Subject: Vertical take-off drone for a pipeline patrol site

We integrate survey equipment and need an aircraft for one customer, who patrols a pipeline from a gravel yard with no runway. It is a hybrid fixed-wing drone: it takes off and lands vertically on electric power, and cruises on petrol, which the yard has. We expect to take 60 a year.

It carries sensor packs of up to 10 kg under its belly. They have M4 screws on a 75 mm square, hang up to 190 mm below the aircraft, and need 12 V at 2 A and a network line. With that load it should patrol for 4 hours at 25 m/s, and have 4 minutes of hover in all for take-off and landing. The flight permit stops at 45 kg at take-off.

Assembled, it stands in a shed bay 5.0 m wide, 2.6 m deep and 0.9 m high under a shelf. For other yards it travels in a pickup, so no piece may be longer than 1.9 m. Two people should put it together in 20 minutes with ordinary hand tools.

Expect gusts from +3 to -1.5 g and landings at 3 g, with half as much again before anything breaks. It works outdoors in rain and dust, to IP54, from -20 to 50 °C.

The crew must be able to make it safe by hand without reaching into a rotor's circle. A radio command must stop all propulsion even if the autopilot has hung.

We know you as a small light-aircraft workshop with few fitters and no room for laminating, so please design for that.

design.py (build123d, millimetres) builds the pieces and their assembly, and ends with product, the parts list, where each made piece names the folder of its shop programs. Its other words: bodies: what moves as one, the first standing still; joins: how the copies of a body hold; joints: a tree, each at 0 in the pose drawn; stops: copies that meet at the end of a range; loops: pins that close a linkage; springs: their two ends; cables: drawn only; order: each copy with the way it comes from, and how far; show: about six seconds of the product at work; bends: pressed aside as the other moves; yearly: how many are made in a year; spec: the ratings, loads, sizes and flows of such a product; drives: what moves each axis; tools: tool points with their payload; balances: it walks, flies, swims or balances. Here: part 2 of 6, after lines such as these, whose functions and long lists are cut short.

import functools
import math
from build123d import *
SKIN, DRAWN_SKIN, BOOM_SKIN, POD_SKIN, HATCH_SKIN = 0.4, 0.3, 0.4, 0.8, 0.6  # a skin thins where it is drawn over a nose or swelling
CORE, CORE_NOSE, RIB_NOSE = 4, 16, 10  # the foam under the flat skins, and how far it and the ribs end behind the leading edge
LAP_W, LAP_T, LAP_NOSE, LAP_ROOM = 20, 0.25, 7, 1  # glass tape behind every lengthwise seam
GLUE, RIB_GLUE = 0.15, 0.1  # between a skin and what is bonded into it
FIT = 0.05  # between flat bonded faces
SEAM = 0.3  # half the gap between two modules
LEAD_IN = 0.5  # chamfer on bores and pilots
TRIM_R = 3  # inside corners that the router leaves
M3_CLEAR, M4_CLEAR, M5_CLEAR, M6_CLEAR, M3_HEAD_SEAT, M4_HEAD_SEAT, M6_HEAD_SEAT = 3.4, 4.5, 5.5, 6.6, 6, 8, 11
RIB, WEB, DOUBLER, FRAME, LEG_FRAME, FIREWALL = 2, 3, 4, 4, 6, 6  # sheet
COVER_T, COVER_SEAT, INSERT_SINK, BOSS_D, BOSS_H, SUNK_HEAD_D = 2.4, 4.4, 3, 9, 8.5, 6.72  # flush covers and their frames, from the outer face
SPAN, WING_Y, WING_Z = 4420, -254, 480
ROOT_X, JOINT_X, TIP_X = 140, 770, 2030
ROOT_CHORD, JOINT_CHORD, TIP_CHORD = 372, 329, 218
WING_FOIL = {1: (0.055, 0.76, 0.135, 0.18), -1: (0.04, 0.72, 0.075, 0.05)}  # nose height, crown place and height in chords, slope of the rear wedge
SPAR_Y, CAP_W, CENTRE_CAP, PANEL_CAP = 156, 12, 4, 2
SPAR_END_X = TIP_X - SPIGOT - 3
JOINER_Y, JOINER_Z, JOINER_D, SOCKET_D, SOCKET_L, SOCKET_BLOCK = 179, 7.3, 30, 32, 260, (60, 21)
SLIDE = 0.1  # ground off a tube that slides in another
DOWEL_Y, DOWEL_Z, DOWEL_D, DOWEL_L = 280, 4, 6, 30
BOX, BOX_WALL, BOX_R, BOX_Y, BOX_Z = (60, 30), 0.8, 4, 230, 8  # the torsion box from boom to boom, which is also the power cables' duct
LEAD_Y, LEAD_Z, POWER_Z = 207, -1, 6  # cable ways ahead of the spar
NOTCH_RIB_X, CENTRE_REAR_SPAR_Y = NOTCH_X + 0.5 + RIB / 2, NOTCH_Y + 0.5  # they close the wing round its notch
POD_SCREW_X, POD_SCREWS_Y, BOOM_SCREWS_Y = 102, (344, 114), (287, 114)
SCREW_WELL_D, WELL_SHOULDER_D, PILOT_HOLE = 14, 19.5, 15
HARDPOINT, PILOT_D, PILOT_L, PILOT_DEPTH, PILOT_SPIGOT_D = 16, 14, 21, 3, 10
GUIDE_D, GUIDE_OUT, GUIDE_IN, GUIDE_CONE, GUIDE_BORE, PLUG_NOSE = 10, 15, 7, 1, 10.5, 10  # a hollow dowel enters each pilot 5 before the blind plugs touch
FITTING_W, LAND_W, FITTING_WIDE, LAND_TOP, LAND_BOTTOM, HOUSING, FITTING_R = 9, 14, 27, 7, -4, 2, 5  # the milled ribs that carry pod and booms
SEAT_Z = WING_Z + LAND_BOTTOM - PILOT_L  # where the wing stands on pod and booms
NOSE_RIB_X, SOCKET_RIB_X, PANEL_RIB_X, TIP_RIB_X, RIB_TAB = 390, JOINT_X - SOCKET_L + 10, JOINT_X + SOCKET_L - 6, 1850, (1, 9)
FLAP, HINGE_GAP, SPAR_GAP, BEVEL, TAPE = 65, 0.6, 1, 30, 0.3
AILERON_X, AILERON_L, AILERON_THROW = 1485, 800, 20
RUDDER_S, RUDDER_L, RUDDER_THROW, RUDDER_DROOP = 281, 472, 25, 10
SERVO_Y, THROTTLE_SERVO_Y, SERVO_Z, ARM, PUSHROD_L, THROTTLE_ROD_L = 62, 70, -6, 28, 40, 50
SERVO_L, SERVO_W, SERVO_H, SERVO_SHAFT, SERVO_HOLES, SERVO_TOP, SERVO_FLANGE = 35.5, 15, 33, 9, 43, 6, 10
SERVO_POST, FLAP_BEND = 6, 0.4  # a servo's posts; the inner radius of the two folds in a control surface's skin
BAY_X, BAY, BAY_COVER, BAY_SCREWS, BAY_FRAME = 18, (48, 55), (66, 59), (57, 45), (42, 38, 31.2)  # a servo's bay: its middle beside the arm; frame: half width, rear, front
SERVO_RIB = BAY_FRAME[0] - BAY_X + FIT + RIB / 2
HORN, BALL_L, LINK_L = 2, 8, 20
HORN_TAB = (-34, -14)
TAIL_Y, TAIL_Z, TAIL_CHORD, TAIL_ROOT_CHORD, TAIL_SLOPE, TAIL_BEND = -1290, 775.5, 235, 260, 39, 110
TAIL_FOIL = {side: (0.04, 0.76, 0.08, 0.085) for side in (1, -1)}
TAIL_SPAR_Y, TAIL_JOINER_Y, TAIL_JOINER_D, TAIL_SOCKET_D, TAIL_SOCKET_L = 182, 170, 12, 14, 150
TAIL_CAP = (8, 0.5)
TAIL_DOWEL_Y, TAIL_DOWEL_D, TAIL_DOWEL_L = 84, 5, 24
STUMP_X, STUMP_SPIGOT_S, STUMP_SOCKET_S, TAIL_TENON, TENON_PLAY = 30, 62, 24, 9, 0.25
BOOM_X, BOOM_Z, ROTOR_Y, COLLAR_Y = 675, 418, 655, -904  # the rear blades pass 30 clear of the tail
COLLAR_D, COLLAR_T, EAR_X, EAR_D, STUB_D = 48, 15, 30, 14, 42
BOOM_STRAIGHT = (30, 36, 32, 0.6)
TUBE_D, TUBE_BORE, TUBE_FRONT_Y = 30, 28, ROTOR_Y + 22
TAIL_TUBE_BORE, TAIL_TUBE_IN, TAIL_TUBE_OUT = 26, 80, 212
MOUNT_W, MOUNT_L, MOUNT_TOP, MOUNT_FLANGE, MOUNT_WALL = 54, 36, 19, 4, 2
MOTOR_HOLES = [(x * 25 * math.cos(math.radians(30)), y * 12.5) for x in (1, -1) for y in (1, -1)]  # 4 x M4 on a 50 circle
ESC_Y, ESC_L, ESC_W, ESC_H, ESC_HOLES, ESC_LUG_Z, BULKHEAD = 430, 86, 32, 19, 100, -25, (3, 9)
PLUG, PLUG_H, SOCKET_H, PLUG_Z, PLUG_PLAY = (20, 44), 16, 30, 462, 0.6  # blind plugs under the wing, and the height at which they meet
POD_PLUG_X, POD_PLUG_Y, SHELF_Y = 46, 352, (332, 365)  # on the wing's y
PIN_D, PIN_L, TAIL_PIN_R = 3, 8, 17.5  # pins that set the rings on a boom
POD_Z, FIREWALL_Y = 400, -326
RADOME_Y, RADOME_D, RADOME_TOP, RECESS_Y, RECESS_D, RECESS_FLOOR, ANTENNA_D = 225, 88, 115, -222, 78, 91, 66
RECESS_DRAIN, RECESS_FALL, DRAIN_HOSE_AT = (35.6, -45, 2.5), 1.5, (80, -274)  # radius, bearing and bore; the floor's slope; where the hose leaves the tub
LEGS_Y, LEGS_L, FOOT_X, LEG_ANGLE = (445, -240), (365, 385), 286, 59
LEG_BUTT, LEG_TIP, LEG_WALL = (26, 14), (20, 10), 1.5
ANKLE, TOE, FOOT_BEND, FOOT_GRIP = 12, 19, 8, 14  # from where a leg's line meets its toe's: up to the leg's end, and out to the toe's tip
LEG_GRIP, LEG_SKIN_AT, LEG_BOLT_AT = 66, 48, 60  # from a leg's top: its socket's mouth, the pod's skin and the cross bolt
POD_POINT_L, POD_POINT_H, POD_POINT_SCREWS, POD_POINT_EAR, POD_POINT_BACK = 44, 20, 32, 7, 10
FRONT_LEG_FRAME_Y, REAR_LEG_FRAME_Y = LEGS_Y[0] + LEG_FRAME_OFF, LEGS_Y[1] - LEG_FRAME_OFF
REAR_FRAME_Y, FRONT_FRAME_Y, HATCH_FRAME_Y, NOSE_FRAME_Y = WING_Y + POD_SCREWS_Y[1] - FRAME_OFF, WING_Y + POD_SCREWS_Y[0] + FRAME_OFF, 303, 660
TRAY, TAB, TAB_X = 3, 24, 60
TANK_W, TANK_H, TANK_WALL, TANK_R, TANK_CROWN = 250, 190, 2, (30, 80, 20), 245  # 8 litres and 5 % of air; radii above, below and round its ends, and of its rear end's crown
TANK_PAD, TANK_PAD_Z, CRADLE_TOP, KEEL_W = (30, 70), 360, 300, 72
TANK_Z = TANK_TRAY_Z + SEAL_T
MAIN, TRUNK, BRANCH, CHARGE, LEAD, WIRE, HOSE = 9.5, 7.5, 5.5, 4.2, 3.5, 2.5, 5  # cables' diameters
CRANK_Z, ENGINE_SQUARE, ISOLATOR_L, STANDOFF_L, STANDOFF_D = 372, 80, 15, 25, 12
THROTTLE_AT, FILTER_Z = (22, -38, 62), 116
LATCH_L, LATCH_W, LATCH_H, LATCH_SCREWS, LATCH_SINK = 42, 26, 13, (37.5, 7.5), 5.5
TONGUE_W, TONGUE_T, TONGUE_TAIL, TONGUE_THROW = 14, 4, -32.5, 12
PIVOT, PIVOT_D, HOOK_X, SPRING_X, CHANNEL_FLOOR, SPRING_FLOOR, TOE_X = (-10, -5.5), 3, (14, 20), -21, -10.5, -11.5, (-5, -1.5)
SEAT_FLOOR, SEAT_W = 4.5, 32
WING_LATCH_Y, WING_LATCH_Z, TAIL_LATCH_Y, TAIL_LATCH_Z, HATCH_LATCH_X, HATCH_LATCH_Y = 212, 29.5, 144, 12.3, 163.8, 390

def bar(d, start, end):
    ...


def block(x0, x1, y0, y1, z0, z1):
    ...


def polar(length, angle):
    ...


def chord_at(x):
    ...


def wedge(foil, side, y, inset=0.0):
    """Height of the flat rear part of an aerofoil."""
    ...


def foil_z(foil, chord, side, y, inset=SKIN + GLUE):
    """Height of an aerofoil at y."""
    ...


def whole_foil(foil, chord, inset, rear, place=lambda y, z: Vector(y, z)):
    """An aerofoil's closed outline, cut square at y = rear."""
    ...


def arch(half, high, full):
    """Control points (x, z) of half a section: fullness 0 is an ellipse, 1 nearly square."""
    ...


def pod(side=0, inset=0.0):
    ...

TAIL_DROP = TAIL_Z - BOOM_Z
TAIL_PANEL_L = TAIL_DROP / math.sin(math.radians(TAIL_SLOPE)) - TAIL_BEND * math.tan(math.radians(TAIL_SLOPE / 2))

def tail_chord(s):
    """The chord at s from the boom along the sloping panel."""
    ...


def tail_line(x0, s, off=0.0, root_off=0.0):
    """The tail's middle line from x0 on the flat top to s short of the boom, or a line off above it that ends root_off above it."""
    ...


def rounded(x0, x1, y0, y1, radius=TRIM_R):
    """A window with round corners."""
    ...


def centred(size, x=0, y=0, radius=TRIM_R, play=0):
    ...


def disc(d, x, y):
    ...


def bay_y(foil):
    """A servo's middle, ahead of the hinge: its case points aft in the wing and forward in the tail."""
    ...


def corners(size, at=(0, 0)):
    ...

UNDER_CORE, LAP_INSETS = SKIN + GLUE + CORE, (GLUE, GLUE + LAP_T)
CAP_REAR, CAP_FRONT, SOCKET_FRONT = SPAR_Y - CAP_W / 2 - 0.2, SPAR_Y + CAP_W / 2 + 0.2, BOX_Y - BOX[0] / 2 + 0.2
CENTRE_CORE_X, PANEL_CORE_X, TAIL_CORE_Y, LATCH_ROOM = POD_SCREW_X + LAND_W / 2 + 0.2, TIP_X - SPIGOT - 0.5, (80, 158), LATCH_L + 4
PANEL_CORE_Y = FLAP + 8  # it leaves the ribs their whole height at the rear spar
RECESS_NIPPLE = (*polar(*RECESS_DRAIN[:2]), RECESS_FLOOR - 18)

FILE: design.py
def make_antenna_recess():
    """The round dish in the rear deck, with a collar below it for the second antenna. Its floor falls to a drain, with a nipple for a hose"""
    x, y, end = RECESS_NIPPLE
    floor = Pos(x, y, RECESS_FLOOR) * Rot(0, 0, RECESS_DRAIN[1]) * Rot(0, RECESS_FALL, 0)
    with BuildPart() as dish:
        add(bar(RECESS_D, (0, 0, RECESS_FLOOR - 10), (0, 0, 130)))
        add(pod(1).translate((0, -RECESS_Y, 0)), mode=Mode.INTERSECT)
        add(bar(RECESS_D + 2, (0, 0, 0), (0, 0, RECESS_FLOOR - 2)) - bar(ANTENNA_D + 3, (0, 0, 0), (0, 0, RECESS_FLOOR)), mode=Mode.SUBTRACT)
        add(bar(RECESS_DRAIN[2] + 2, (x, y, end), (x, y, RECESS_FLOOR - 1)))
        add(bar(RECESS_D - 4, (0, 0, 0), (0, 0, 130)) & block(-100, 100, -100, 100, 0, 50).moved(floor), mode=Mode.SUBTRACT)
        add([bar(ANTENNA_D + 0.4, (0, 0, 0), (0, 0, RECESS_FLOOR - 2)), bar(RECESS_DRAIN[2], (x, y, end), (x, y, RECESS_FLOOR + 1))], mode=Mode.SUBTRACT)
    return dish.part


def flap_corners(foil, inset=0.0, short=0.0):
    """A control surface's section about its hinge, or one that lies inset within it and ends short: upper front, upper rear, lower rear, lower front."""
    top, lean = wedge(foil, 1, FLAP), math.tan(math.radians(BEVEL))
    at = lambda side, y: (y, wedge(foil, side, FLAP + y, inset * math.hypot(1, foil[side][3])) - top)
    bevel = HINGE_GAP * (lean * foil[1][3] - 1) - inset * math.hypot(1, lean)  # its y at the hinge's height
    nose = lambda side: at(side, (bevel + lean * at(side, 0)[1]) / (1 - lean * side * foil[side][3]))
    return [nose(1), at(1, short - FLAP), at(-1, short - FLAP), nose(-1)]


def flap_section(foil, inset, radius, short=0.0):
    face = Face(Wire.make_polygon(flap_corners(foil, inset, short)))
    return face.fillet_2d(radius, face.vertices().sort_by(Axis.X)[2:])


HORN_SLOT = (HORN + 0.3, HORN_TAB[0] - 0.3, HORN_TAB[1] + 0.3)  # width, rear and front


def horn_slot(top):
    return block(-HORN_SLOT[0] / 2, HORN_SLOT[0] / 2, *HORN_SLOT[1:], -ARM, top)


def flap(foil, length):
    """One skin, folded round the nose and bonded shut at the trailing edge."""
    with BuildPart() as skin:
        with BuildSketch(Plane.YZ):
            add(flap_section(foil, 0, FLAP_BEND + SKIN))
            add(flap_section(foil, SKIN, FLAP_BEND), mode=Mode.SUBTRACT)
        extrude(amount=length / 2, both=True)
        add(horn_slot(-7.5), mode=Mode.SUBTRACT)
    return skin.part


def flap_core(foil, length):
    with BuildPart() as core:
        with BuildSketch(Plane.YZ):
            add(flap_section(foil, SKIN + FIT, FLAP_BEND, 6))
        extrude(amount=length / 2, both=True)
        add(horn_slot(0), mode=Mode.SUBTRACT)
    return core.part


def make_aileron():
    return flap(WING_FOIL, AILERON_L)


def make_ruddervator():
    return flap(TAIL_FOIL, RUDDER_L)


def flat_oval(size, z=0.0, out=0.0):
    x, r = (size[0] - size[1]) / 2, size[1] / 2 + out
    ends = [Edge.make_three_point_arc((end * x, -end * r, z), (end * (x + r), 0, z), (end * x, end * r, z)) for end in (1, -1)]
    return Face(Wire([ends[0], Edge.make_line(ends[0] @ 1, ends[1] @ 0), ends[1], Edge.make_line(ends[1] @ 1, ends[0] @ 0)]))


def leg(length):
    """A straight strut, parallel in its socket and tapered from there to the foot; z runs down from its top."""
    with BuildPart() as strut:
        for out, mode in ((0, Mode.ADD), (-LEG_WALL, Mode.SUBTRACT)):
            loft([flat_oval(size, z, out) for size, z in ((LEG_BUTT, 0), (LEG_BUTT, LEG_GRIP), (LEG_TIP, length))], ruled=True, mode=mode)
        add(bar(M3_CLEAR, (-LEG_BUTT[0], 0, LEG_BOLT_AT), (LEG_BUTT[0], 0, LEG_BOLT_AT)), mode=Mode.SUBTRACT)
    return strut.part


def make_front_leg():
    return leg(LEGS_L[0])


def make_rear_leg():
    return leg(LEGS_L[1])


def make_foot():
    """It is flush with its leg, and bends outward into a small toe; z runs up from the floor, x outward."""
    out, up = polar(1, LEG_ANGLE)
    heel = Vector(0, 0, LEG_TIP[1] / 2)
    ankle = Plane(heel + Vector(-out, 0, up) * ANKLE, x_dir=(0, 1, 0), z_dir=(-out, 0, up))
    with BuildPart() as foot:
        with BuildLine() as path:
            FilletPolyline(ankle.origin, heel, heel + Vector(TOE, 0, 0), radius=FOOT_BEND)
        sweep(ankle * flat_oval(LEG_TIP), path.wire())
        fillet(foot.faces().sort_by(Axis.X)[-1].edges(), 4)
        extrude(ankle * flat_oval(LEG_TIP, 0, -LEG_WALL - FIT), amount=FOOT_GRIP, dir=ankle.z_dir)
    return foot.part


# ---- Wing structure. Flat pieces lie in their own XY plane

def cap_z(x, side):
    """The outer face of a spar cap."""
    return side * min(abs(foil_z(WING_FOIL, chord_at(x), side, SPAR_Y + dy)) for dy in (CAP_W / 2, -CAP_W / 2))


CENTRE_SPAR, PANEL_SPAR = (SEAM + FRAME + FIT - JOINT_X, JOINT_X - SEAM - FRAME - FIT, CENTRE_CAP), (JOINT_X + SEAM + FRAME + FIT, SPAR_END_X, PANEL_CAP)  # from, to, cap


def spar_band(spar, upper, lower):
    """The strip between two lines that follow the skins, each given as (side, depth under it)."""
    xs = [spar[0] + (spar[1] - spar[0]) * k / 8 for k in range(9)]
    a, b = ([Vector(x, cap_z(x, side) - side * depth) for x in xs] for side, depth in (upper, lower))
    return Face(Wire([Edge.make_spline(a), Edge.make_line(a[-1], b[-1]), Edge.make_spline(b[::-1]), Edge.make_line(b[0], a[0])]))


def spar_web(spar, ribs_x=(), holes=(), thickness=WEB):
    """With a slot for the tabs of each pair of ribs."""
    slots = [rounded(x - RIB / 2 - 0.1, x + RIB / 2 + 0.1, RIB_TAB[0] - 0.1, RIB_TAB[1] + 0.1, 0) for x in ribs_x]
    with BuildPart() as web:
        with BuildSketch():
            add(spar_band(spar, (1, spar[2] + FIT), (-1, spar[2] + FIT)))
            for hole in [*slots, *holes]:
                add(hole, mode=Mode.SUBTRACT)
        extrude(amount=thickness / 2, both=True)
    return web.part


WEB_HOLE_X, WEB_END = AILERON_X - 70, FITTING_W / 2 - HOUSING + FIT  # the centre's webs end in the fittings' housings
WEB_WINDOW, WEB_WINDOWS_X = 14, [*range(1550, TIP_RIB_X - 15, 25), *range(TIP_RIB_X + 25, SPAR_END_X - 10, 25)]  # outboard, where the shear is low


def make_middle_spar_web():
    return spar_web((WEB_END - POD_SCREW_X, POD_SCREW_X - WEB_END, CENTRE_CAP))


def make_centre_spar_web():
    return spar_web((POD_SCREW_X + WEB_END, BOOM_X - WEB_END, CENTRE_CAP), [SOCKET_RIB_X])


def make_end_spar_web():
    return spar_web((BOOM_X + WEB_END, *CENTRE_SPAR[1:]))


def make_panel_spar_web():
    return spar_web(PANEL_SPAR, [PANEL_RIB_X, AILERON_X + SERVO_RIB, TIP_RIB_X], [rounded(WEB_HOLE_X - 9, WEB_HOLE_X + 9, 0, 10, 4), *(disc(WEB_WINDOW, x, (cap_z(x, 1) + cap_z(x, -1)) / 2) for x in WEB_WINDOWS_X)])


# Along the joiners the caps take up the wing's whole moment: there doublers fill the web out to the caps' width, and in the centre wing a second web laps the caps' rear faces
RIB_ROOM, FITTING_ROOM, DOUBLER_Y, SHEAR_WEB_Y = RIB / 2 + 0.1, FITTING_W / 2 + 0.1, (WEB + DOUBLER) / 2 + FIT, SPAR_Y - CAP_W / 2 - FIT - WEB / 2
SPAR_BAYS = {"Inner": (POD_SCREW_X + FITTING_ROOM, SOCKET_RIB_X - RIB_ROOM, CENTRE_CAP), "Centre": (SOCKET_RIB_X + RIB_ROOM, BOOM_X - FITTING_ROOM, CENTRE_CAP),
             "End": (BOOM_X + FITTING_ROOM, *CENTRE_SPAR[1:]), "Panel": (PANEL_SPAR[0], PANEL_RIB_X - RIB_ROOM, PANEL_CAP)}


def make_centre_spar_doubler():
    return spar_web(SPAR_BAYS["Centre"], thickness=DOUBLER)


def make_end_spar_doubler():
    return spar_web(SPAR_BAYS["End"], thickness=DOUBLER)


def make_panel_spar_doubler():
    return spar_web(SPAR_BAYS["Panel"], thickness=DOUBLER)


def shear_web(bay):
    with BuildPart() as web:
        extrude(spar_band(SPAR_BAYS[bay], (1, 0.5), (-1, 0.5)), amount=WEB / 2, both=True)
    return web.part


def make_inner_shear_web():
    return shear_web("Inner")


def make_centre_shear_web():
    return shear_web("Centre")


def make_end_shear_web():
    return shear_web("End")


def spar_cap(spar, side):
    with BuildPart() as cap:
        extrude(spar_band(spar, (side, 0), (side, spar[2])), amount=CAP_W / 2, both=True)
    return cap.part


def make_centre_upper_cap():
    return spar_cap(CENTRE_SPAR, 1)


def make_centre_lower_cap():
    return spar_cap(CENTRE_SPAR, -1)


def make_panel_upper_cap():
    return spar_cap(PANEL_SPAR, 1)


def make_panel_lower_cap():
    return spar_cap(PANEL_SPAR, -1)


def rear_spar(x0, x1, y):
    low, high = (foil_z(WING_FOIL, JOINT_CHORD, side, y) if y > FLAP + 5 else wedge(WING_FOIL, side, y, SKIN + GLUE) for side in (-1, 1))
    with BuildPart() as spar:
        extrude(rounded(x0, x1, low, high, 0), amount=RIB / 2, both=True)
    return spar.part


def make_centre_rear_spar():
    return rear_spar(*CENTRE_SPAR[:2], CENTRE_REAR_SPAR_Y)


def make_panel_rear_spar():
    return rear_spar(*PANEL_SPAR[:2], FLAP + SPAR_GAP)


def rib(foil, chord, rear, front, holes=(), thickness=RIB, lined=None, tab=None):
    """The part of a section between two spars; its x is the wing's y. lined: from where to where it stands on the skins' foam."""
    with BuildPart() as piece:
        with BuildSketch():
            add(Face(whole_foil(foil, chord, SKIN + RIB_GLUE, 12 if foil is WING_FOIL else 18)))
            add(rounded(rear, front, -50, 50, 0), mode=Mode.INTERSECT)
            if lined:
                add(rounded(*lined, -50, 50, 0) - Face(whole_foil(foil, chord, UNDER_CORE + FIT, FLAP)), mode=Mode.SUBTRACT)
            if tab:
                add(tab)
            for hole in holes:
                add(hole, mode=Mode.SUBTRACT)
        extrude(amount=thickness / 2, both=True)
    return piece.part


def wing_rib(x, nose, holes=(), bare_to=CAP_FRONT, front=None):
    """Ahead of the spar or behind it, with a tab half through the web."""
    spar, chord, way = CENTRE_SPAR if x < JOINT_X else PANEL_SPAR, chord_at(x + RIB / 2), 1 if nose else -1
    caps = [rounded(CAP_REAR, CAP_FRONT, cap_z(x, side) - side * (spar[2] + 1), side * 50, 0) for side in (1, -1)]
    rear = (CENTRE_REAR_SPAR_Y if x < JOINT_X else FLAP + SPAR_GAP) + RIB + FIT
    ends, lined = ((SPAR_Y + WEB / 2 + FIT, front or chord - RIB_NOSE), (bare_to - 0.2, 400)) if nose else ((rear, SPAR_Y - WEB / 2 - FIT), (PANEL_CORE_Y - 0.2, CAP_REAR + 0.2))
    return rib(WING_FOIL, chord, *ends, [*caps, *holes], lined=lined, tab=rounded(*sorted((SPAR_Y + way * FIT, SPAR_Y + way * WEB)), *RIB_TAB, 0))


def socket_hole():
    return disc(SOCKET_D + 0.2, JOINER_Y, JOINER_Z)


def make_centre_nose_rib():
    """It stands on the front of the torsion box."""
    chord = chord_at(NOSE_RIB_X + RIB / 2)
    return rib(WING_FOIL, chord, BOX_Y + BOX[0] / 2 + FIT, chord - RIB_NOSE, [rounded(270, 308, -4, 13, 8)], lined=(CAP_FRONT, 400))


def make_socket_nose_rib():
    return wing_rib(SOCKET_RIB_X, True, [socket_hole()], SOCKET_FRONT + 1, BOX_Y - BOX[0] / 2 - FIT)


def make_socket_rear_rib():
    return wing_rib(SOCKET_RIB_X, False)


def make_joint_rib():
    latch = rounded(WING_LATCH_Y - LATCH_W / 2 - 0.2, WING_LATCH_Y + LATCH_W / 2 + 0.2, WING_LATCH_Z - LATCH_H - 0.2, 50, 0)
    return rib(WING_FOIL, chord_at(JOINT_X + FRAME), 0, 400, [socket_hole(), disc(DOWEL_D + 0.2, DOWEL_Y, DOWEL_Z), disc(12.2, LEAD_Y, LEAD_Z), latch, rounded(80, 142, -0.5, 12.5, 6), rounded(233, 270, -7, 17, 8)], FRAME)


def make_inner_nose_rib():
    return wing_rib(PANEL_RIB_X, True, [socket_hole(), disc(7, LEAD_Y, LEAD_Z), rounded(220, 258, -3, 12, 7)], SOCKET_FRONT)


def make_inner_rear_rib():
    return wing_rib(PANEL_RIB_X, False)


def make_servo_nose_rib():
    return wing_rib(AILERON_X + SERVO_RIB, True)


def make_servo_rear_rib():
    return wing_rib(AILERON_X + SERVO_RIB, False)


def make_outer_nose_rib():
    return wing_rib(TIP_RIB_X, True)


def make_outer_rear_rib():
    return wing_rib(TIP_RIB_X, False)


def make_trailing_rib():
    return rib(WING_FOIL, JOINT_CHORD, 0, FLAP + SPAR_GAP - FIT)


def make_notch_rib():
    return rib(WING_FOIL, ROOT_CHORD, 0, CENTRE_REAR_SPAR_Y - FIT)


FITTING_REAR, WIDE_Y = CENTRE_REAR_SPAR_Y + RIB + FIT, (BOX_Y - BOX[0] / 2 - 4, BOX_Y + BOX[0] / 2 + 4)
POD_FITTING = [(164, LAND_BOTTOM), (200, -10.5), (268, -10.5), (330, LAND_BOTTOM), (353, LAND_BOTTOM), (353, LAND_TOP), (333, LAND_TOP), (264, 26.5), (200, 26.5), (164, 20.3), (148, 20.3), (126, LAND_TOP)]
BOOM_FITTING = [(161, LAND_BOTTOM), (171, -13), (WIDE_Y[1], -13), (276, LAND_BOTTOM), (296, LAND_BOTTOM), (296, LAND_TOP), (274, LAND_TOP), (WIDE_Y[1], 26.5), (171, 26.5), (164.5, 19.7), (148, 19.7), (126, LAND_TOP)]
POD_FITTING_HOLES, BOOM_FITTING_HOLES = [(24, 183, 8), (24, 278, 6.5), (15, 303, 4.5), (10, 143, 6)], [(SOCKET_D + 0.2, JOINER_Y, JOINER_Z), (10, 143, 6)]  # diameter, y, z
# From where to where a fitting is milled down, and to what width: it is wide only at its screws and at a boom's socket
POD_FITTING_STEPS = [(124, 333, FITTING_W)]
BOOM_FITTING_STEPS = [(FITTING_REAR - 7, WIDE_Y[0], LAND_W), (WIDE_Y[1], 303, LAND_W), (124, WIDE_Y[0], FITTING_W)]


def box_section(play=0):
    return centred(BOX, BOX_Y, BOX_Z, BOX_R, play)


def fitting_profile(outline):
    """From the rear spar round the given corners; the hollow ones are rounded for the mill."""
    points = [(FITTING_REAR, LAND_TOP), (FITTING_REAR, LAND_BOTTOM), *outline]
    hollow = [b for a, b, c in zip(points, points[1:], points[2:] + points[:1]) if (Vector(b) - Vector(a)).cross(Vector(c) - Vector(b)).Z < 0]
    face = Face(Wire.make_polygon(points))
    return face.fillet_2d(FITTING_R, [face.vertices().sort_by_distance(point)[0] for point in hollow])


def fitting(outline, holes, steps, screws, width=LAND_W):
    """One rib from the rear spar to its front screw: it passes between the spar's caps, houses the webs and is bonded round the torsion box. Its x is the wing's y."""
    with BuildPart() as piece:
        with BuildSketch():
            add(fitting_profile(outline))
            add([box_section(GLUE), *(disc(*hole) for hole in holes)], mode=Mode.SUBTRACT)
        extrude(amount=width / 2, both=True)
        for side in (1, -1):
            add(block(SPAR_Y - WEB / 2 - 0.1, SPAR_Y + WEB / 2 + 0.1, -50, 50, side * (FITTING_W / 2 - HOUSING), side * 50), mode=Mode.SUBTRACT)
            add([block(rear, front, -50, 50, side * thin / 2, side * 50) for rear, front, thin in steps], mode=Mode.SUBTRACT)
        for y in screws:
            add([bar(M6_CLEAR, (y, LAND_BOTTOM, 0), (y, LAND_TOP, 0)), bar(PILOT_SPIGOT_D, (y, LAND_BOTTOM, 0), (y, LAND_BOTTOM + PILOT_DEPTH, 0))], mode=Mode.SUBTRACT)
    return piece.part


def make_pod_fitting():
    return fitting(POD_FITTING, POD_FITTING_HOLES, POD_FITTING_STEPS, POD_SCREWS_Y)


def socket_window():
    """Where a boom's socket passes through its fitting, seen from below."""
    return centred(PLUG[::-1], BOX_Y, 0, 3, 0.1)


def make_boom_fitting():
    with BuildPart() as piece:
        add(fitting(BOOM_FITTING, BOOM_FITTING_HOLES, BOOM_FITTING_STEPS, BOOM_SCREWS_Y, FITTING_WIDE))
        extrude(Plane.XZ * socket_window(), amount=50, mode=Mode.SUBTRACT)
    return piece.part


BONDED = 0.06  # turned off a spigot that is bonded into a drilled seat
PILOT_SPIGOT, PILOT_BORE = (PILOT_SPIGOT_D - BONDED, PILOT_DEPTH - 0.5), (GUIDE_BORE, GUIDE_OUT + 1)


def make_wing_pilot():
    """It stands over a hollow dowel on the pod or a boom; z runs up from its foot."""
    with BuildPart() as pilot:
        add(tube(PILOT_D, M6_CLEAR, PILOT_L))
        chamfer(pilot.edges().group_by(Axis.Z)[0].sort_by(SortBy.RADIUS)[-1], LEAD_IN)
        add(tube(PILOT_SPIGOT[0], M6_CLEAR, PILOT_L + PILOT_SPIGOT[1]))
        add(bar(PILOT_BORE[0], (0, 0, 0), (0, 0, PILOT_BORE[1])), mode=Mode.SUBTRACT)
    return pilot.part


def make_hollow_dowel():
    """Bonded into a hardpoint; the wing's screw passes through it."""
    return spacer(GUIDE_D - BONDED, M6_CLEAR, GUIDE_IN + GUIDE_OUT, GUIDE_CONE)


def make_torsion_box():
    """Open in front for the pod's cables, and below for the booms' sockets."""
    with BuildPart() as box:
        with BuildSketch(Plane.YZ):
            add(box_section())
            add(box_section(-BOX_WALL), mode=Mode.SUBTRACT)
        extrude(amount=BOOM_X + FITTING_WIDE / 2, both=True)
        for side in (1, -1):
            extrude(centred(PLUG, side * BOOM_X, BOX_Y, 3, 0.1), amount=20, dir=(0, 0, -1), mode=Mode.SUBTRACT)
            with BuildSketch(Plane.XZ.offset(-BOX_Y)):
                add(centred((56, 18), side * (POD_PLUG_X + 4), POWER_Z, 8))
            extrude(amount=-BOX[0], mode=Mode.SUBTRACT)
    return box.part


def make_socket_shelf():
    """It holds the pod's two sockets between the fittings."""
    with BuildPart() as shelf:
        with BuildSketch(Plane.XY.offset(LAND_BOTTOM)):
            half = POD_SCREW_X - FIT - LAND_W / 2
            add(rounded(-half, half, *SHELF_Y, 0))
            add([centred(PLUG[::-1], x, POD_PLUG_Y, 3, 0.1) for x in (POD_PLUG_X, -POD_PLUG_X)], mode=Mode.SUBTRACT)
        extrude(amount=FRAME)
    return shelf.part


def fairing_rib(y, foot):
    """It shuts one end of the pod's fairing against rain; its x and y are the wing's x and z. y: where its outline is taken."""
    with BuildPart() as piece:
        with BuildSketch():
            add(pod_section(Plane.XZ.offset(-WING_Y - y), DRAWN_SKIN + RIB_GLUE).translate((0, POD_Z - WING_Z)))
            add(rounded(-200, 200, -300, foot, 0), mode=Mode.SUBTRACT)
        extrude(amount=RIB / 2, both=True)
    return piece.part


def make_front_fairing_rib():
    return fairing_rib(ROOT_CHORD - RIB, foil_z(WING_FOIL, ROOT_CHORD, 1, ROOT_CHORD - RIB, 0) + 0.2)


def make_rear_fairing_rib():
    return fairing_rib(CENTRE_REAR_SPAR_Y, foil_z(WING_FOIL, JOINT_CHORD, 1, CENTRE_REAR_SPAR_Y) + FIT)


def screw_well(x, y, glue=RIB_GLUE):
    """A sleeve on a fitting, with a shoulder under the skin and a neck flush with it: it keeps rain out of the wing."""
    def post(d, inset):
        below_skin = Face(whole_foil(WING_FOIL, chord_at(x), inset, FLAP, lambda u, z: Vector(-d, u - y, z)))
        return bar(d, (0, 0, LAND_TOP + FIT), (0, 0, 40)) & Solid.extrude(below_skin, (2 * d, 0, 0))

    with BuildPart() as well:
        add(post(WELL_SHOULDER_D, SKIN + glue))
        add(post(SCREW_WELL_D - 2 * GLUE, 0))
        Hole(M6_HEAD_SEAT / 2)
    return well.part


def make_inner_screw_well():
    return screw_well(POD_SCREW_X, POD_SCREWS_Y[0])


def make_outer_screw_well():
    return screw_well(BOOM_X, BOOM_SCREWS_Y[0])


def make_rear_screw_well():
    return screw_well(BOOM_X, BOOM_SCREWS_Y[1], FIT)


def tube(d, bore, length):
    with BuildPart() as piece:
        with BuildSketch():
            Circle(d / 2)
            Circle(bore / 2, mode=Mode.SUBTRACT)
        extrude(amount=length)
    return piece.part


def sliding_tube(d, bore, length):
    """Ground to slide in a tube whose bore is d, with a lead-in at both ends."""
    with BuildPart() as piece:
        add(tube(d - SLIDE, bore, length))
        chamfer(lead_ins(piece, (d - SLIDE) / 2), LEAD_IN)
    return piece.part


def make_joiner_socket():
    return tube(SOCKET_D, JOINER_D, SOCKET_L)


def make_socket_block():
    """It hands the joiner's load from a socket to the spar's doubler; its own z runs along the socket."""
    with BuildPart() as piece:
        with BuildSketch():
            add(rounded(SPAR_Y + DOUBLER_Y + DOUBLER / 2 + FIT - JOINER_Y, 0, -SOCKET_BLOCK[1] / 2, SOCKET_BLOCK[1] / 2, 0))
            Circle(SOCKET_D / 2 + 0.1, mode=Mode.SUBTRACT)
        extrude(amount=SOCKET_BLOCK[0] / 2, both=True)
    return piece.part


def make_wing_joiner():
    return sliding_tube(JOINER_D, JOINER_D - 3, 2 * SOCKET_L)


def horn(foil):
    """Its x is the wing's y from the hinge, and the eye hangs one arm's length below the hinge. Its tab is bonded to both faces of the skin."""
    tab, under = [(y, foil[1][3] * y - SKIN - RIB_GLUE) for y in HORN_TAB], wedge(foil, -1, FLAP) - wedge(foil, 1, FLAP) - 2
    with BuildPart() as lever:
        with BuildSketch():
            with BuildLine():
                Polyline((-3, -ARM - 3), (HORN_TAB[0], under + 2), *tab, (HORN_TAB[1], under - 1), (1, -ARM + 4))
                ThreePointArc((1, -ARM + 4), (3.9, -ARM - 1.7), (-3, -ARM - 3))
            make_face()
            with Locations((0, -ARM)):
                Circle(1.55, mode=Mode.SUBTRACT)
        extrude(amount=HORN / 2, both=True)
    return lever.part


def hinge_tape(foil, length, angle=0):
    """A folded strip: one leg on the rear spar, one on the surface's bevel."""
    front, _, _, low = (Vector(corner).rotate(Axis.Z, angle) for corner in flap_corners(foil))
    down = (low - front).normalized()
    out = Vector(-down.Y, down.X)
    a, b, x = front + down * 1.6 + out * 0.02, front + down * 10 + out * 0.02, SPAR_GAP - 0.02
    with BuildPart() as tape:
        with BuildSketch(Plane.YZ):
            Polygon((x, -10), (x, -1.2), a, b, b + out * TAPE, a + out * TAPE + down * 0.2, (x - TAPE, -1.5), (x - TAPE, -10), align=None)
        extrude(amount=length / 2 - 5, both=True)
    return tape.part


def make_aileron_hinge():
    return hinge_tape(WING_FOIL, AILERON_L)


def make_right_ruddervator_hinge():
    return hinge_tape(TAIL_FOIL, RUDDER_L, RUDDER_DROOP)


def make_left_ruddervator_hinge():
    return hinge_tape(TAIL_FOIL, RUDDER_L)


def make_aileron_horn():
    return horn(WING_FOIL)


def make_ruddervator_horn():
    return horn(TAIL_FOIL)


# ---- Servo bays. Each servo hangs on a flush cover in the lower skin; z runs inward from the cover's face

def countersinks(places):
    """For M3 screws whose heads lie at these places, with z outward."""
    return [place * Solid.make_cone(M3_CLEAR / 2, SUNK_HEAD_D / 2 + 1, (SUNK_HEAD_D - M3_CLEAR) / 2 + 1, Plane.XY.offset((M3_CLEAR - SUNK_HEAD_D) / 2)).fuse(bar(M3_CLEAR, (0, 0, 0), (0, 0, -5))) for place in places]


def sunk(places, d, start, end):
    """Round bosses or holes under these places."""
    return [place * bar(d, (0, 0, -start), (0, 0, -end)) for place in places]


BAY_HEADS = [Location((x, y, 0), (180, 0, 0)) for x, y in corners(BAY_SCREWS)]


def bay_chord(foil):
    return tail_chord(RUDDER_S - BAY_X) if foil is TAIL_FOIL else chord_at(AILERON_X - BAY_X)


def bay_place(foil):
    """The cover's middle, seen from the hinge."""
    rear, front = (foil_z(foil, bay_chord(foil), -1, FLAP + bay_y(foil) + end * BAY_COVER[1] / 2, 0) - wedge(foil, 1, FLAP) for end in (-1, 1))
    return Pos(0, bay_y(foil), (rear + front) / 2) * Rot(math.degrees(math.atan((front - rear) / BAY_COVER[1])), 0, 0)


def bay_room(foil, inset):
    section = whole_foil(foil, bay_chord(foil), inset, FLAP, lambda y, z: Vector(-50, y - FLAP, z - wedge(foil, 1, FLAP)))
    return Solid.extrude(Face(section), (100, 0, 0)).moved(bay_place(foil).inverse())

def servo_cover(foil, hand):
    """With two posts for the servo's lugs, and a slot for its arm."""
    y, x, back = bay_y(foil), BAY_X - SERVO_TOP - SERVO_FLANGE, bay_place(foil).inverse()
    with BuildPart() as cover:
        extrude(centred(BAY_COVER).translate((0, 0, COVER_T)), amount=5, dir=(0, 0, -1))
        extrude(centred(BAY, play=-SEAM).translate((0, 0, COVER_T)), amount=0.8, dir=(0, 0, -1), mode=Mode.SUBTRACT)
        for end in (1, -1):
            add(block(x, x - SERVO_POST, y + end * (SERVO_L / 2 + 0.25), y + end * (SERVO_HOLES / 2 + 4), -30, SERVO_Z + 5).moved(back))
            add(bar(M3_CLEAR, (x, y + end * SERVO_HOLES / 2, SERVO_Z), (x - SERVO_POST, y + end * SERVO_HOLES / 2, SERVO_Z)).moved(back), mode=Mode.SUBTRACT)
        add(bay_room(foil, 0), mode=Mode.INTERSECT)
        add(block(BAY_X - 2.7, BAY_X + 1.7, SERVO_Y - 12, SERVO_Y + 12, -30, 0).moved(back), mode=Mode.SUBTRACT)
        add(countersinks(BAY_HEADS), mode=Mode.SUBTRACT)
        if hand < 0:
            mirror(about=Plane.YZ, mode=Mode.REPLACE)
    return cover.part


def make_right_aileron_servo_cover():
    return servo_cover(WING_FOIL, 1)


def make_left_aileron_servo_cover():
    return servo_cover(WING_FOIL, -1)


def make_right_tail_servo_cover():
    return servo_cover(TAIL_FOIL, -1)


def make_left_tail_servo_cover():
    return servo_cover(TAIL_FOIL, 1)


def servo_frame(foil):
    half, rear, front = BAY_FRAME
    with BuildPart() as seat:
        extrude(rounded(-half, half, -rear, front).translate((0, 0, COVER_SEAT)), amount=8, dir=(0, 0, -1))
        add(bay_room(foil, SKIN + GLUE), mode=Mode.INTERSECT)
        add(sunk(BAY_HEADS, BOSS_D - 0.4, INSERT_SINK, BOSS_H))
        extrude(centred(BAY_COVER, play=SEAM), amount=COVER_T, both=True, mode=Mode.SUBTRACT)
        extrude(centred(BAY), amount=BOSS_H, both=True, mode=Mode.SUBTRACT)
        add(sunk(BAY_HEADS, 4, 0, BOSS_H), mode=Mode.SUBTRACT)
    return seat.part


def make_aileron_servo_frame():
    return servo_frame(WING_FOIL)


def make_tail_servo_frame():
    return servo_frame(TAIL_FOIL)


# ---- Tail structure

def tail_band(upper, lower, s, width, holes=()):
    """A strip that follows the tail from the joint rib to s short of the boom. upper, lower: its edges' heights over the middle line, on the flat top and at s."""
    upper, lower = ([edge.moved(Rot(-90, 0, 0)) for edge in tail_line(SEAM + FRAME + FIT, s, *heights)] for heights in (upper, lower))
    with BuildPart() as spar:
        with BuildSketch():
            add(Face(Wire([*upper, Edge.make_line(upper[2] @ 1, lower[2] @ 1), *lower, Edge.make_line(lower[0] @ 0, upper[0] @ 0)])))
            for hole in holes:
                add(hole, mode=Mode.SUBTRACT)
        extrude(amount=width / 2, both=True)
    return spar.part


def tail_cap_z(s, side, depth):
    """Heights at a depth under a cap's outer face, on the flat top and at s."""
    top, root = (min(foil_z(TAIL_FOIL, chord, 1, TAIL_SPAR_Y + end * TAIL_CAP[0] / 2) for end in (1, -1)) for chord in (TAIL_CHORD, tail_chord(STUMP_SOCKET_S)))
    return [side * (z - depth) for z in (top, top + (root - top) * (TAIL_PANEL_L - s) / (TAIL_PANEL_L - STUMP_SOCKET_S))]


def make_tail_spar():
    """The web between the caps, with a tenon for the tail cone."""
    root = Pos(BOOM_X, -TAIL_DROP) * Rot(0, 0, -TAIL_SLOPE)
    shoulders = [rounded(-STUMP_SPIGOT_S - 0.5, 0, side * TAIL_TENON, side * 20, 0).moved(root) for side in (1, -1)]
    return tail_band(*(tail_cap_z(STUMP_SOCKET_S, side, TAIL_CAP[1] + FIT) for side in (1, -1)), STUMP_SOCKET_S, WEB, shoulders)


def tail_cap(side):
    end = STUMP_SPIGOT_S + 0.5
    return tail_band(tail_cap_z(end, side, 0), tail_cap_z(end, side, TAIL_CAP[1]), end, TAIL_CAP[0])


def make_tail_rear_spar():
    half = wedge(TAIL_FOIL, 1, FLAP + SPAR_GAP, SKIN + GLUE)
    return tail_band((half, half), (-half, -half), RUDDER_S - RUDDER_L / 2, RIB)


def tail_cap_notches():
    return [rounded(TAIL_SPAR_Y - TAIL_CAP[0] / 2 - 0.2, TAIL_CHORD, tail_cap_z(0, side, TAIL_CAP[1] + 0.5)[0], side * 50, 0) for side in (1, -1)]


TAIL_BAY, TAIL_LINED = (FLAP + SPAR_GAP + RIB + FIT, TAIL_SPAR_Y - WEB / 2 - FIT), (TAIL_CORE_Y[0] - 0.2, TAIL_CORE_Y[1] + 0.2)


def make_tail_joint_rib():
    latch = rounded(TAIL_LATCH_Y - LATCH_W / 2 - 0.2, TAIL_LATCH_Y + LATCH_W / 2 + 0.2, TAIL_LATCH_Z - LATCH_H - 0.2, 50, 0)
    return rib(TAIL_FOIL, TAIL_CHORD, 0, 400, [disc(TAIL_SOCKET_D + 0.2, TAIL_JOINER_Y, 0), disc(TAIL_DOWEL_D + 0.2, TAIL_DOWEL_Y, 0), latch], FRAME)


def make_tail_rib():
    return rib(TAIL_FOIL, TAIL_CHORD, *TAIL_BAY, [disc(TAIL_SOCKET_D + 0.2, TAIL_JOINER_Y, 0), *tail_cap_notches()], lined=TAIL_LINED)


def make_tail_servo_rib():
    return rib(TAIL_FOIL, tail_chord(RUDDER_S + SERVO_RIB + RIB / 2), *TAIL_BAY, tail_cap_notches(), lined=TAIL_LINED)


def make_tail_socket():
    return tube(TAIL_SOCKET_D, TAIL_JOINER_D, TAIL_SOCKET_L)


def make_tail_joiner():
    return sliding_tube(TAIL_JOINER_D, TAIL_JOINER_D - 3, 2 * TAIL_SOCKET_L)


# ---- Latches

LATCH_HOLES = [(LATCH_SCREWS[0], y * LATCH_SCREWS[1]) for y in (1, -1)]
CHANNEL_W = TONGUE_W + 0.4
KEEPER_LAND, KEEPER_FLOOR = -TONGUE_T - 0.2, -10


def latch_outline(way):
    face = rounded(way * SEAM, way * LATCH_L, -LATCH_W / 2, LATCH_W / 2, 0)
    return face.fillet_2d(TRIM_R, [v for v in face.vertices() if abs(v.X) > 1])


def latch_channel():
    return rounded(TONGUE_TAIL - 0.5, 5, -CHANNEL_W / 2, CHANNEL_W / 2, 2.5)


def keeper_pockets():
    """The land on which the tongue lies, and the pocket for its hook."""
    return rounded(-5, HOOK_X[1], -CHANNEL_W / 2, CHANNEL_W / 2, 2.5), rounded(HOOK_X[0] - 0.2, HOOK_X[1] + 5, -CHANNEL_W / 2 - 2.5, CHANNEL_W / 2 + 2.5, 2.5)


def make_latch_body():
    with BuildPart() as body:
        extrude(latch_outline(-1), amount=LATCH_H, dir=(0, 0, -1))
        extrude(latch_channel(), amount=-CHANNEL_FLOOR, dir=(0, 0, -1), mode=Mode.SUBTRACT)
        add(bar(SPRING_SEAT_D, (SPRING_X, 0, 0), (SPRING_X, 0, SPRING_FLOOR)), mode=Mode.SUBTRACT)
        with Locations([(-x, y) for x, y in LATCH_HOLES]):
            CounterBoreHole(M3_CLEAR / 2, M3_HEAD_SEAT / 2, LATCH_SINK)
        add(bar(PIVOT_D, (PIVOT[0], -LATCH_W, PIVOT[1]), (PIVOT[0], LATCH_W, PIVOT[1])), mode=Mode.SUBTRACT)
    return body.part


def make_latch_keeper():
    with BuildPart() as keeper:
        extrude(latch_outline(1), amount=LATCH_H, dir=(0, 0, -1))
        for pocket, floor in zip(keeper_pockets(), (KEEPER_LAND, KEEPER_FLOOR)):
            extrude(pocket, amount=-floor, dir=(0, 0, -1), mode=Mode.SUBTRACT)
        with Locations(LATCH_HOLES):
            CounterBoreHole(M3_CLEAR / 2, M3_HEAD_SEAT / 2, LATCH_SINK)
    return keeper.part


SPRING_D, SPRING_WIRE, SPRING_SEAT_D, SPRING_TOP, PIVOT_BORE, HOOK_RELIEF_D = 6, 0.6, 7, -1.5, PIVOT_D + 0.05, 3.4
HOOK_RELIEF = (HOOK_X[0] - HOOK_RELIEF_D / 2, -TONGUE_T)


def make_latch_tongue():
    """Pressed at its tail, it lifts the hook out of the keeper; the hook's nose is a ramp. Its toe rests on the body's floor, so it stays level when the keeper is away."""
    turn = math.radians(TONGUE_THROW)
    heel = PIVOT[1] + (CHANNEL_FLOOR - PIVOT[1] + (PIVOT[0] - TONGUE_TAIL - 3) * math.sin(turn)) / math.cos(turn)
    with BuildPart() as tongue:
        with BuildSketch(Plane.XZ) as outline:
            Polygon((TONGUE_TAIL + 3, 0), (TONGUE_TAIL + 3, heel), (PIVOT[0] - 6, heel), (PIVOT[0] - 3, PIVOT[1] - 3.5), *((x, CHANNEL_FLOOR) for x in TOE_X), (TOE_X[1], -TONGUE_T),
                    (HOOK_X[0], -TONGUE_T), (HOOK_X[0], -8), (HOOK_X[0] + 1, -8), (HOOK_X[1] + 2, -3), (HOOK_X[1] + 2, 0), align=None)
            fillet(outline.vertices().sort_by_distance((TOE_X[1], -TONGUE_T))[0], 1.6)
            with Locations(PIVOT):
                Circle(PIVOT_BORE / 2, mode=Mode.SUBTRACT)
            with Locations(HOOK_RELIEF):  # relief for the keeper's edge
                Circle(HOOK_RELIEF_D / 2, mode=Mode.SUBTRACT)
        extrude(amount=TONGUE_W / 2, both=True)
        add(bar(SPRING_SEAT_D, (SPRING_X, 0, SPRING_TOP), (SPRING_X, 0, -LATCH_H)), mode=Mode.SUBTRACT)
    return tongue.part


def make_latch_spring():
    return tube(SPRING_D, SPRING_D - 2 * SPRING_WIRE, SPRING_TOP - SPRING_FLOOR)


def latch_seat(way, blank):
    """A cradle with two inserts under one half of a latch."""
    with BuildPart() as seat:
        add(blank)
        add(block(-60, 60, -LATCH_W / 2 - 0.2, LATCH_W / 2 + 0.2, -LATCH_H, 10), mode=Mode.SUBTRACT)
        with Locations([(way * x, y, -LATCH_H) for x, y in LATCH_HOLES]):
            Hole(2)
    return seat.part


def make_latch_seat():
    return latch_seat(1, block(SEAM + FRAME + FIT, LATCH_L + 2, -SEAT_W / 2, SEAT_W / 2, -LATCH_H - SEAT_FLOOR, -4))


HATCH_LATCH = Plane((HATCH_LATCH_X, HATCH_LATCH_Y, 0), x_dir=(0, 0, 1), z_dir=(1, 0, 0)).location


def hatch_latch_seat(way):
    room = pod(way, (HATCH_SKIN if way > 0 else POD_SKIN) + GLUE).moved(HATCH_LATCH.inverse())
    return latch_seat(way, block(way * 2, way * (LATCH_L + 2), -SEAT_W / 2 - 2, SEAT_W / 2 + 2, -LATCH_H - SEAT_FLOOR, 0) & room & room.mirror(Plane.XZ))


def make_tub_latch_seat():
    return hatch_latch_seat(-1)


def make_hatch_latch_seat():
    return hatch_latch_seat(1)


# ---- Booms

TUBE_LEAD_Y, RING_BORE, TAIL_RING_BORE, BOOM_POINT_TOP = -770, TUBE_D + 0.2, TUBE_BORE + 0.1, SEAT_Z - BOOM_Z
TAIL_PLUG_Y, PIN_HOLE, SOCKET_PIN = COLLAR_Y + TAIL_TUBE_IN + SEAM, PIN_D + 0.05, 11
BULKHEADS_Y = [end * (ESC_Y + way * ESC_HOLES / 2) for end in (1, -1) for way in (-1, 1)]
PIN_FOOT = TUBE_BORE / 2 + 0.1
# Each pin's y, the side it comes from and the radius of its inner end: mounts, posts, bulkheads, collar and the tail's socket
BOOM_PINS = [*((y, -1, TUBE_D / 2 + MOUNT_WALL - PIN_L) for y in (ROTOR_Y, -ROTOR_Y, *(WING_Y + y for y in BOOM_SCREWS_Y))), *((y, 1, PIN_FOOT - 4) for y in BULKHEADS_Y),
             (COLLAR_Y + COLLAR_T / 2, -1, PIN_FOOT), (TAIL_PLUG_Y + SOCKET_PIN, -1, TUBE_D / 2 + 1 - PIN_L)]


def make_boom_spar():
    with BuildPart() as spar:
        add(bar(TUBE_D, (0, COLLAR_Y, 0), (0, TUBE_FRONT_Y, 0)))
        add(bar(TUBE_BORE, (0, COLLAR_Y, 0), (0, TUBE_FRONT_Y, 0)), mode=Mode.SUBTRACT)
        add([bar(PIN_HOLE, (0, y, 0), (0, y, side * TUBE_D)) for y, side, _ in BOOM_PINS], mode=Mode.SUBTRACT)
        with BuildSketch():  # the tail's lead enters here
            with Locations((0, TUBE_LEAD_Y)):
                SlotOverall(24, 7, rotation=90)
        extrude(amount=-TUBE_D, mode=Mode.SUBTRACT)
    return spar.part


def make_tail_tube():
    return sliding_tube(TUBE_BORE, TAIL_TUBE_BORE, TAIL_TUBE_IN + TAIL_TUBE_OUT)


def lead_ins(piece, radius):
    """The mouths of a bore."""
    return [edge for edge in piece.edges().filter_by(GeomType.CIRCLE) if abs(edge.radius - radius) < 0.001]


def make_motor_mount():
    """A flange on a ring that is pinned and bonded round the spar; its own z runs along the spar, its y up."""
    r = TUBE_D / 2 + MOUNT_WALL
    with BuildPart() as mount:
        with BuildSketch() as outline:
            Circle(r)
            with Locations((0, MOUNT_TOP)):
                Rectangle(MOUNT_W, MOUNT_FLANGE, align=(Align.CENTER, Align.MAX))
            fillet([v for v in outline.vertices() if 1 < abs(v.X) < r and v.Y > 1], 5.5)
            Circle(RING_BORE / 2, mode=Mode.SUBTRACT)
        extrude(amount=MOUNT_L / 2, both=True)
        chamfer(lead_ins(mount, RING_BORE / 2), LEAD_IN)
        with Locations(Plane.ZX.offset(MOUNT_TOP)), Locations([(y, x) for x, y in MOTOR_HOLES]):
            Hole(M4_CLEAR / 2)
        for x, y in MOTOR_HOLES:  # seats for the screw heads
            add(bar(M4_HEAD_SEAT, (x, MOUNT_TOP - MOUNT_FLANGE, y), (x, -r, y)), mode=Mode.SUBTRACT)
        add(bar(PIN_D, (0, 0, 0), (0, -TUBE_D, 0)), mode=Mode.SUBTRACT)
    return mount.part


def make_boom_hardpoint():
    """A post on a ring round the spar; the wing's pilot stands on its top."""
    top = BOOM_POINT_TOP
    with BuildPart() as point:
        with BuildSketch() as outline:
            Circle(TUBE_D / 2 + MOUNT_WALL + 0.5)
            Rectangle(HARDPOINT, top, align=(Align.CENTER, Align.MIN))
            Circle(RING_BORE / 2, mode=Mode.SUBTRACT)
            fillet([v for v in outline.vertices() if abs(abs(v.X) - HARDPOINT / 2) < 0.01 and v.Y < top - 1], 6)
        extrude(amount=HARDPOINT / 2, both=True)
        chamfer(lead_ins(point, RING_BORE / 2), LEAD_IN)
        with Locations(Plane.ZX.offset(top)):
            CounterBoreHole(3, GUIDE_D / 2, GUIDE_IN, depth=top)
        add(bar(PIN_D, (0, 0, 0), (0, -TUBE_D, 0)), mode=Mode.SUBTRACT)
    return point.part


BOOM_LANE = (21.7, 1)  # cables run on both sides of the spar


def make_boom_bulkhead():
    """It joins the shells to the spar and carries one end of a speed controller; its own z runs along the spar."""
    half, depth, height, full = BOOM_STRAIGHT
    inset = BOOM_SKIN + GLUE
    upper, lower = ([Vector(*p) for p in arch(half - inset, high, full)] for high in (height - inset, inset - depth))
    with BuildPart() as bulkhead:
        with BuildSketch() as web:
            add(Face(Wire([Edge.make_bezier(*upper), Edge.make_bezier(*lower[::-1])])))
            Rectangle(2 * (half - inset - LAP_ROOM), 100, mode=Mode.INTERSECT)
            Circle(RING_BORE / 2, mode=Mode.SUBTRACT)
            add(rounded(-ESC_W / 2 - 1, ESC_W / 2 + 1, -50, ESC_LUG_Z, 0), mode=Mode.SUBTRACT)
            with Locations([(side * BOOM_LANE[0], BOOM_LANE[1]) for side in (1, -1)]):
                SlotOverall(24, 8.5, rotation=90, mode=Mode.SUBTRACT)
            with Locations((0, 22.8)):
                SlotOverall(24, 9, mode=Mode.SUBTRACT)
        extrude(amount=BULKHEAD[0] / 2, both=True)
        with BuildSketch():  # thick only round the spar, the pin and the insert
            Circle(RING_BORE / 2 + 1.5)
            Rectangle(BULKHEAD[1], 100)
            add(web.sketch, mode=Mode.INTERSECT)
        extrude(amount=BULKHEAD[1] / 2, both=True)
        add([bar(4, (0, ESC_LUG_Z, 0), (0, ESC_LUG_Z + 7, 0)), bar(PIN_HOLE, (0, 0, 0), (0, height, 0))], mode=Mode.SUBTRACT)
    return bulkhead.part


CRADLE_WALL, CRADLE_DEPTH, CRADLE_Z = 2, 5, PLUG_Z - PLUG_H - FIT  # the floor on which a plug stands


def make_plug_cradle():
    floor, half = CRADLE_Z - BOOM_Z, PLUG[0] / 2
    with BuildPart() as cradle:
        with BuildSketch(Plane.XZ):
            add(rounded(-half - CRADLE_WALL, half + CRADLE_WALL, 8, floor + CRADLE_DEPTH / 2, 0))
            add([rounded(-half - 0.1, half + 0.1, floor, 50, 0), rounded(-half, half, 18, floor - CRADLE_WALL, 2)], mode=Mode.SUBTRACT)
            Circle(RING_BORE / 2, mode=Mode.SUBTRACT)
        extrude(amount=PLUG[1] / 2 - 4, both=True)
    return cradle.part


def collar(bore, ear_hole, pin_hole):
    with BuildPart() as ring:
        with BuildSketch() as outline:
            Circle(COLLAR_D / 2)
            SlotCenterToCenter(2 * EAR_X, EAR_D)
            fillet([v for v in outline.vertices() if abs(Vector(v).length - COLLAR_D / 2) < 0.01], 4.5)
            Circle(bore / 2, mode=Mode.SUBTRACT)
            with Locations((EAR_X, 0), (-EAR_X, 0)):
                Circle(ear_hole / 2, mode=Mode.SUBTRACT)
        extrude(amount=COLLAR_T)
        chamfer(lead_ins(ring, bore / 2), LEAD_IN)
        add(pin_hole, mode=Mode.SUBTRACT)
    return ring.part


def make_boom_collar():
    return collar(RING_BORE, 5, bar(PIN_D, (0, 0, COLLAR_T / 2), (0, -COLLAR_D, COLLAR_T / 2)))


def make_tail_collar():
    return collar(TAIL_RING_BORE, M5_CLEAR, bar(PIN_D, (0, -TAIL_PIN_R, 0), (0, -TAIL_PIN_R, COLLAR_T)))


THUMB, THUMB_THREAD = (9, 28, 25), 14  # head diameter and length, shank length


def make_thumb_screw():
    d, head, shank = THUMB
    with BuildPart() as screw:
        with BuildSketch(Plane.XZ):
            Polygon((0, head), (d / 2 - 1, head), (d / 2, head - 1), (d / 2, 0), (2.5, 0), (2.5, 0.6 - shank), (1.9, -shank), (0, -shank), align=None)
        revolve(axis=Axis.Z)
    return screw.part


# ---- Pod structure. Frames: x across, y up from the seam

def tab_slots(*trays):
    return [rounded(x - TAB / 2 - 0.1, x + TAB / 2 + 0.1, z - POD_Z - TRAY - 0.12, z - POD_Z + 0.12, 0) for z in trays for x in (TAB_X, -TAB_X)]


def point_holes(x, top):
    """Screw holes for a pair of hardpoints whose upper faces lie at top."""
    return [disc(M5_CLEAR, side * x + end * POD_POINT_SCREWS / 2, top - POD_Z - POD_POINT_H / 2) for side in (1, -1) for end in (1, -1)]


def pod_section(plane, inset):
    """The pod's room where a plane cuts it, laid flat."""
    return plane.to_local_coords((pod(0, inset) & Face.make_rect(2000, 2000, plane)).face())


LAPPED_FRAMES_Y, POD_LAP_ROOM = (REAR_LEG_FRAME_Y, REAR_FRAME_Y, FRONT_FRAME_Y, HATCH_FRAME_Y), 0.6  # their flanks clear the seam's tape, and the glue fills the rest


def frame(y, top, holes, thickness=FRAME, inset=POD_SKIN + GLUE):
    outline = min((pod_section(Plane.XZ.offset(end * thickness / 2 - y), inset) for end in (1, -1)), key=lambda face: face.area)
    with BuildPart() as piece:
        with BuildSketch():
            add(outline)
            add(rounded(-200, 200, top - POD_Z, 200, 0), mode=Mode.SUBTRACT)
            if y in LAPPED_FRAMES_Y:
                Rectangle(outline.bounding_box().size.X - 2 * POD_LAP_ROOM, 400, mode=Mode.INTERSECT)
            for hole in holes:
                add(hole, mode=Mode.SUBTRACT)
        extrude(amount=thickness / 2, both=True)
    return piece.part


ENGINE_HOLES = [(x * ENGINE_SQUARE / 2, z * ENGINE_SQUARE / 2) for x in (1, -1) for z in (1, -1)]
THROTTLE_PLATE_X, THROTTLE_SERVO_Z = THROTTLE_AT[0] - SERVO_TOP - SERVO_FLANGE - SERVO_POST / 2, THROTTLE_AT[2] - SERVO_Z
THROTTLE_SERVO_MIDDLE = THROTTLE_AT[1] + THROTTLE_SERVO_Y + SERVO_L / 2 - SERVO_SHAFT
IGNITION_HOLE, ENGINE_LEAD_HOLE, FUEL_HOLE, SHIELD = (86, -28), (60, -62), (0, 5), (50, 1)
FIREWALL_LEADS = [*((side * x, z) for x, z in (IGNITION_HOLE, ENGINE_LEAD_HOLE) for side in (1, -1)), FUEL_HOLE]
REAR_LANE, FRONT_LANE, LANE_Z, LANE_SLOT, LANE_SEAL = 131, 139, (392, 399, 406, 413), (9, 32), (15, 42, 1)  # cable ways beside the tank
LANE_CABLES, LANE_MIDDLE = {1: (CHARGE, CHARGE, WIRE, WIRE), -1: (WIRE, LEAD, WIRE)}, sum(LANE_Z) / len(LANE_Z) - POD_Z
NIPPLE_Z, HOSE_X, FRAME_TOPS, POST = 7, 45, (465, 468), TANK_PAD[0] / 2  # of the front and the rear wing frame
HOSE_Z, WELL = TANK_Z + TANK_H + NIPPLE_Z, (POD_PLUG_X + PLUG[1] / 2 + 1, WING_Y + POD_PLUG_Y - PLUG[0] / 2 - 1)  # the plugs' well: half width and rear face, inside
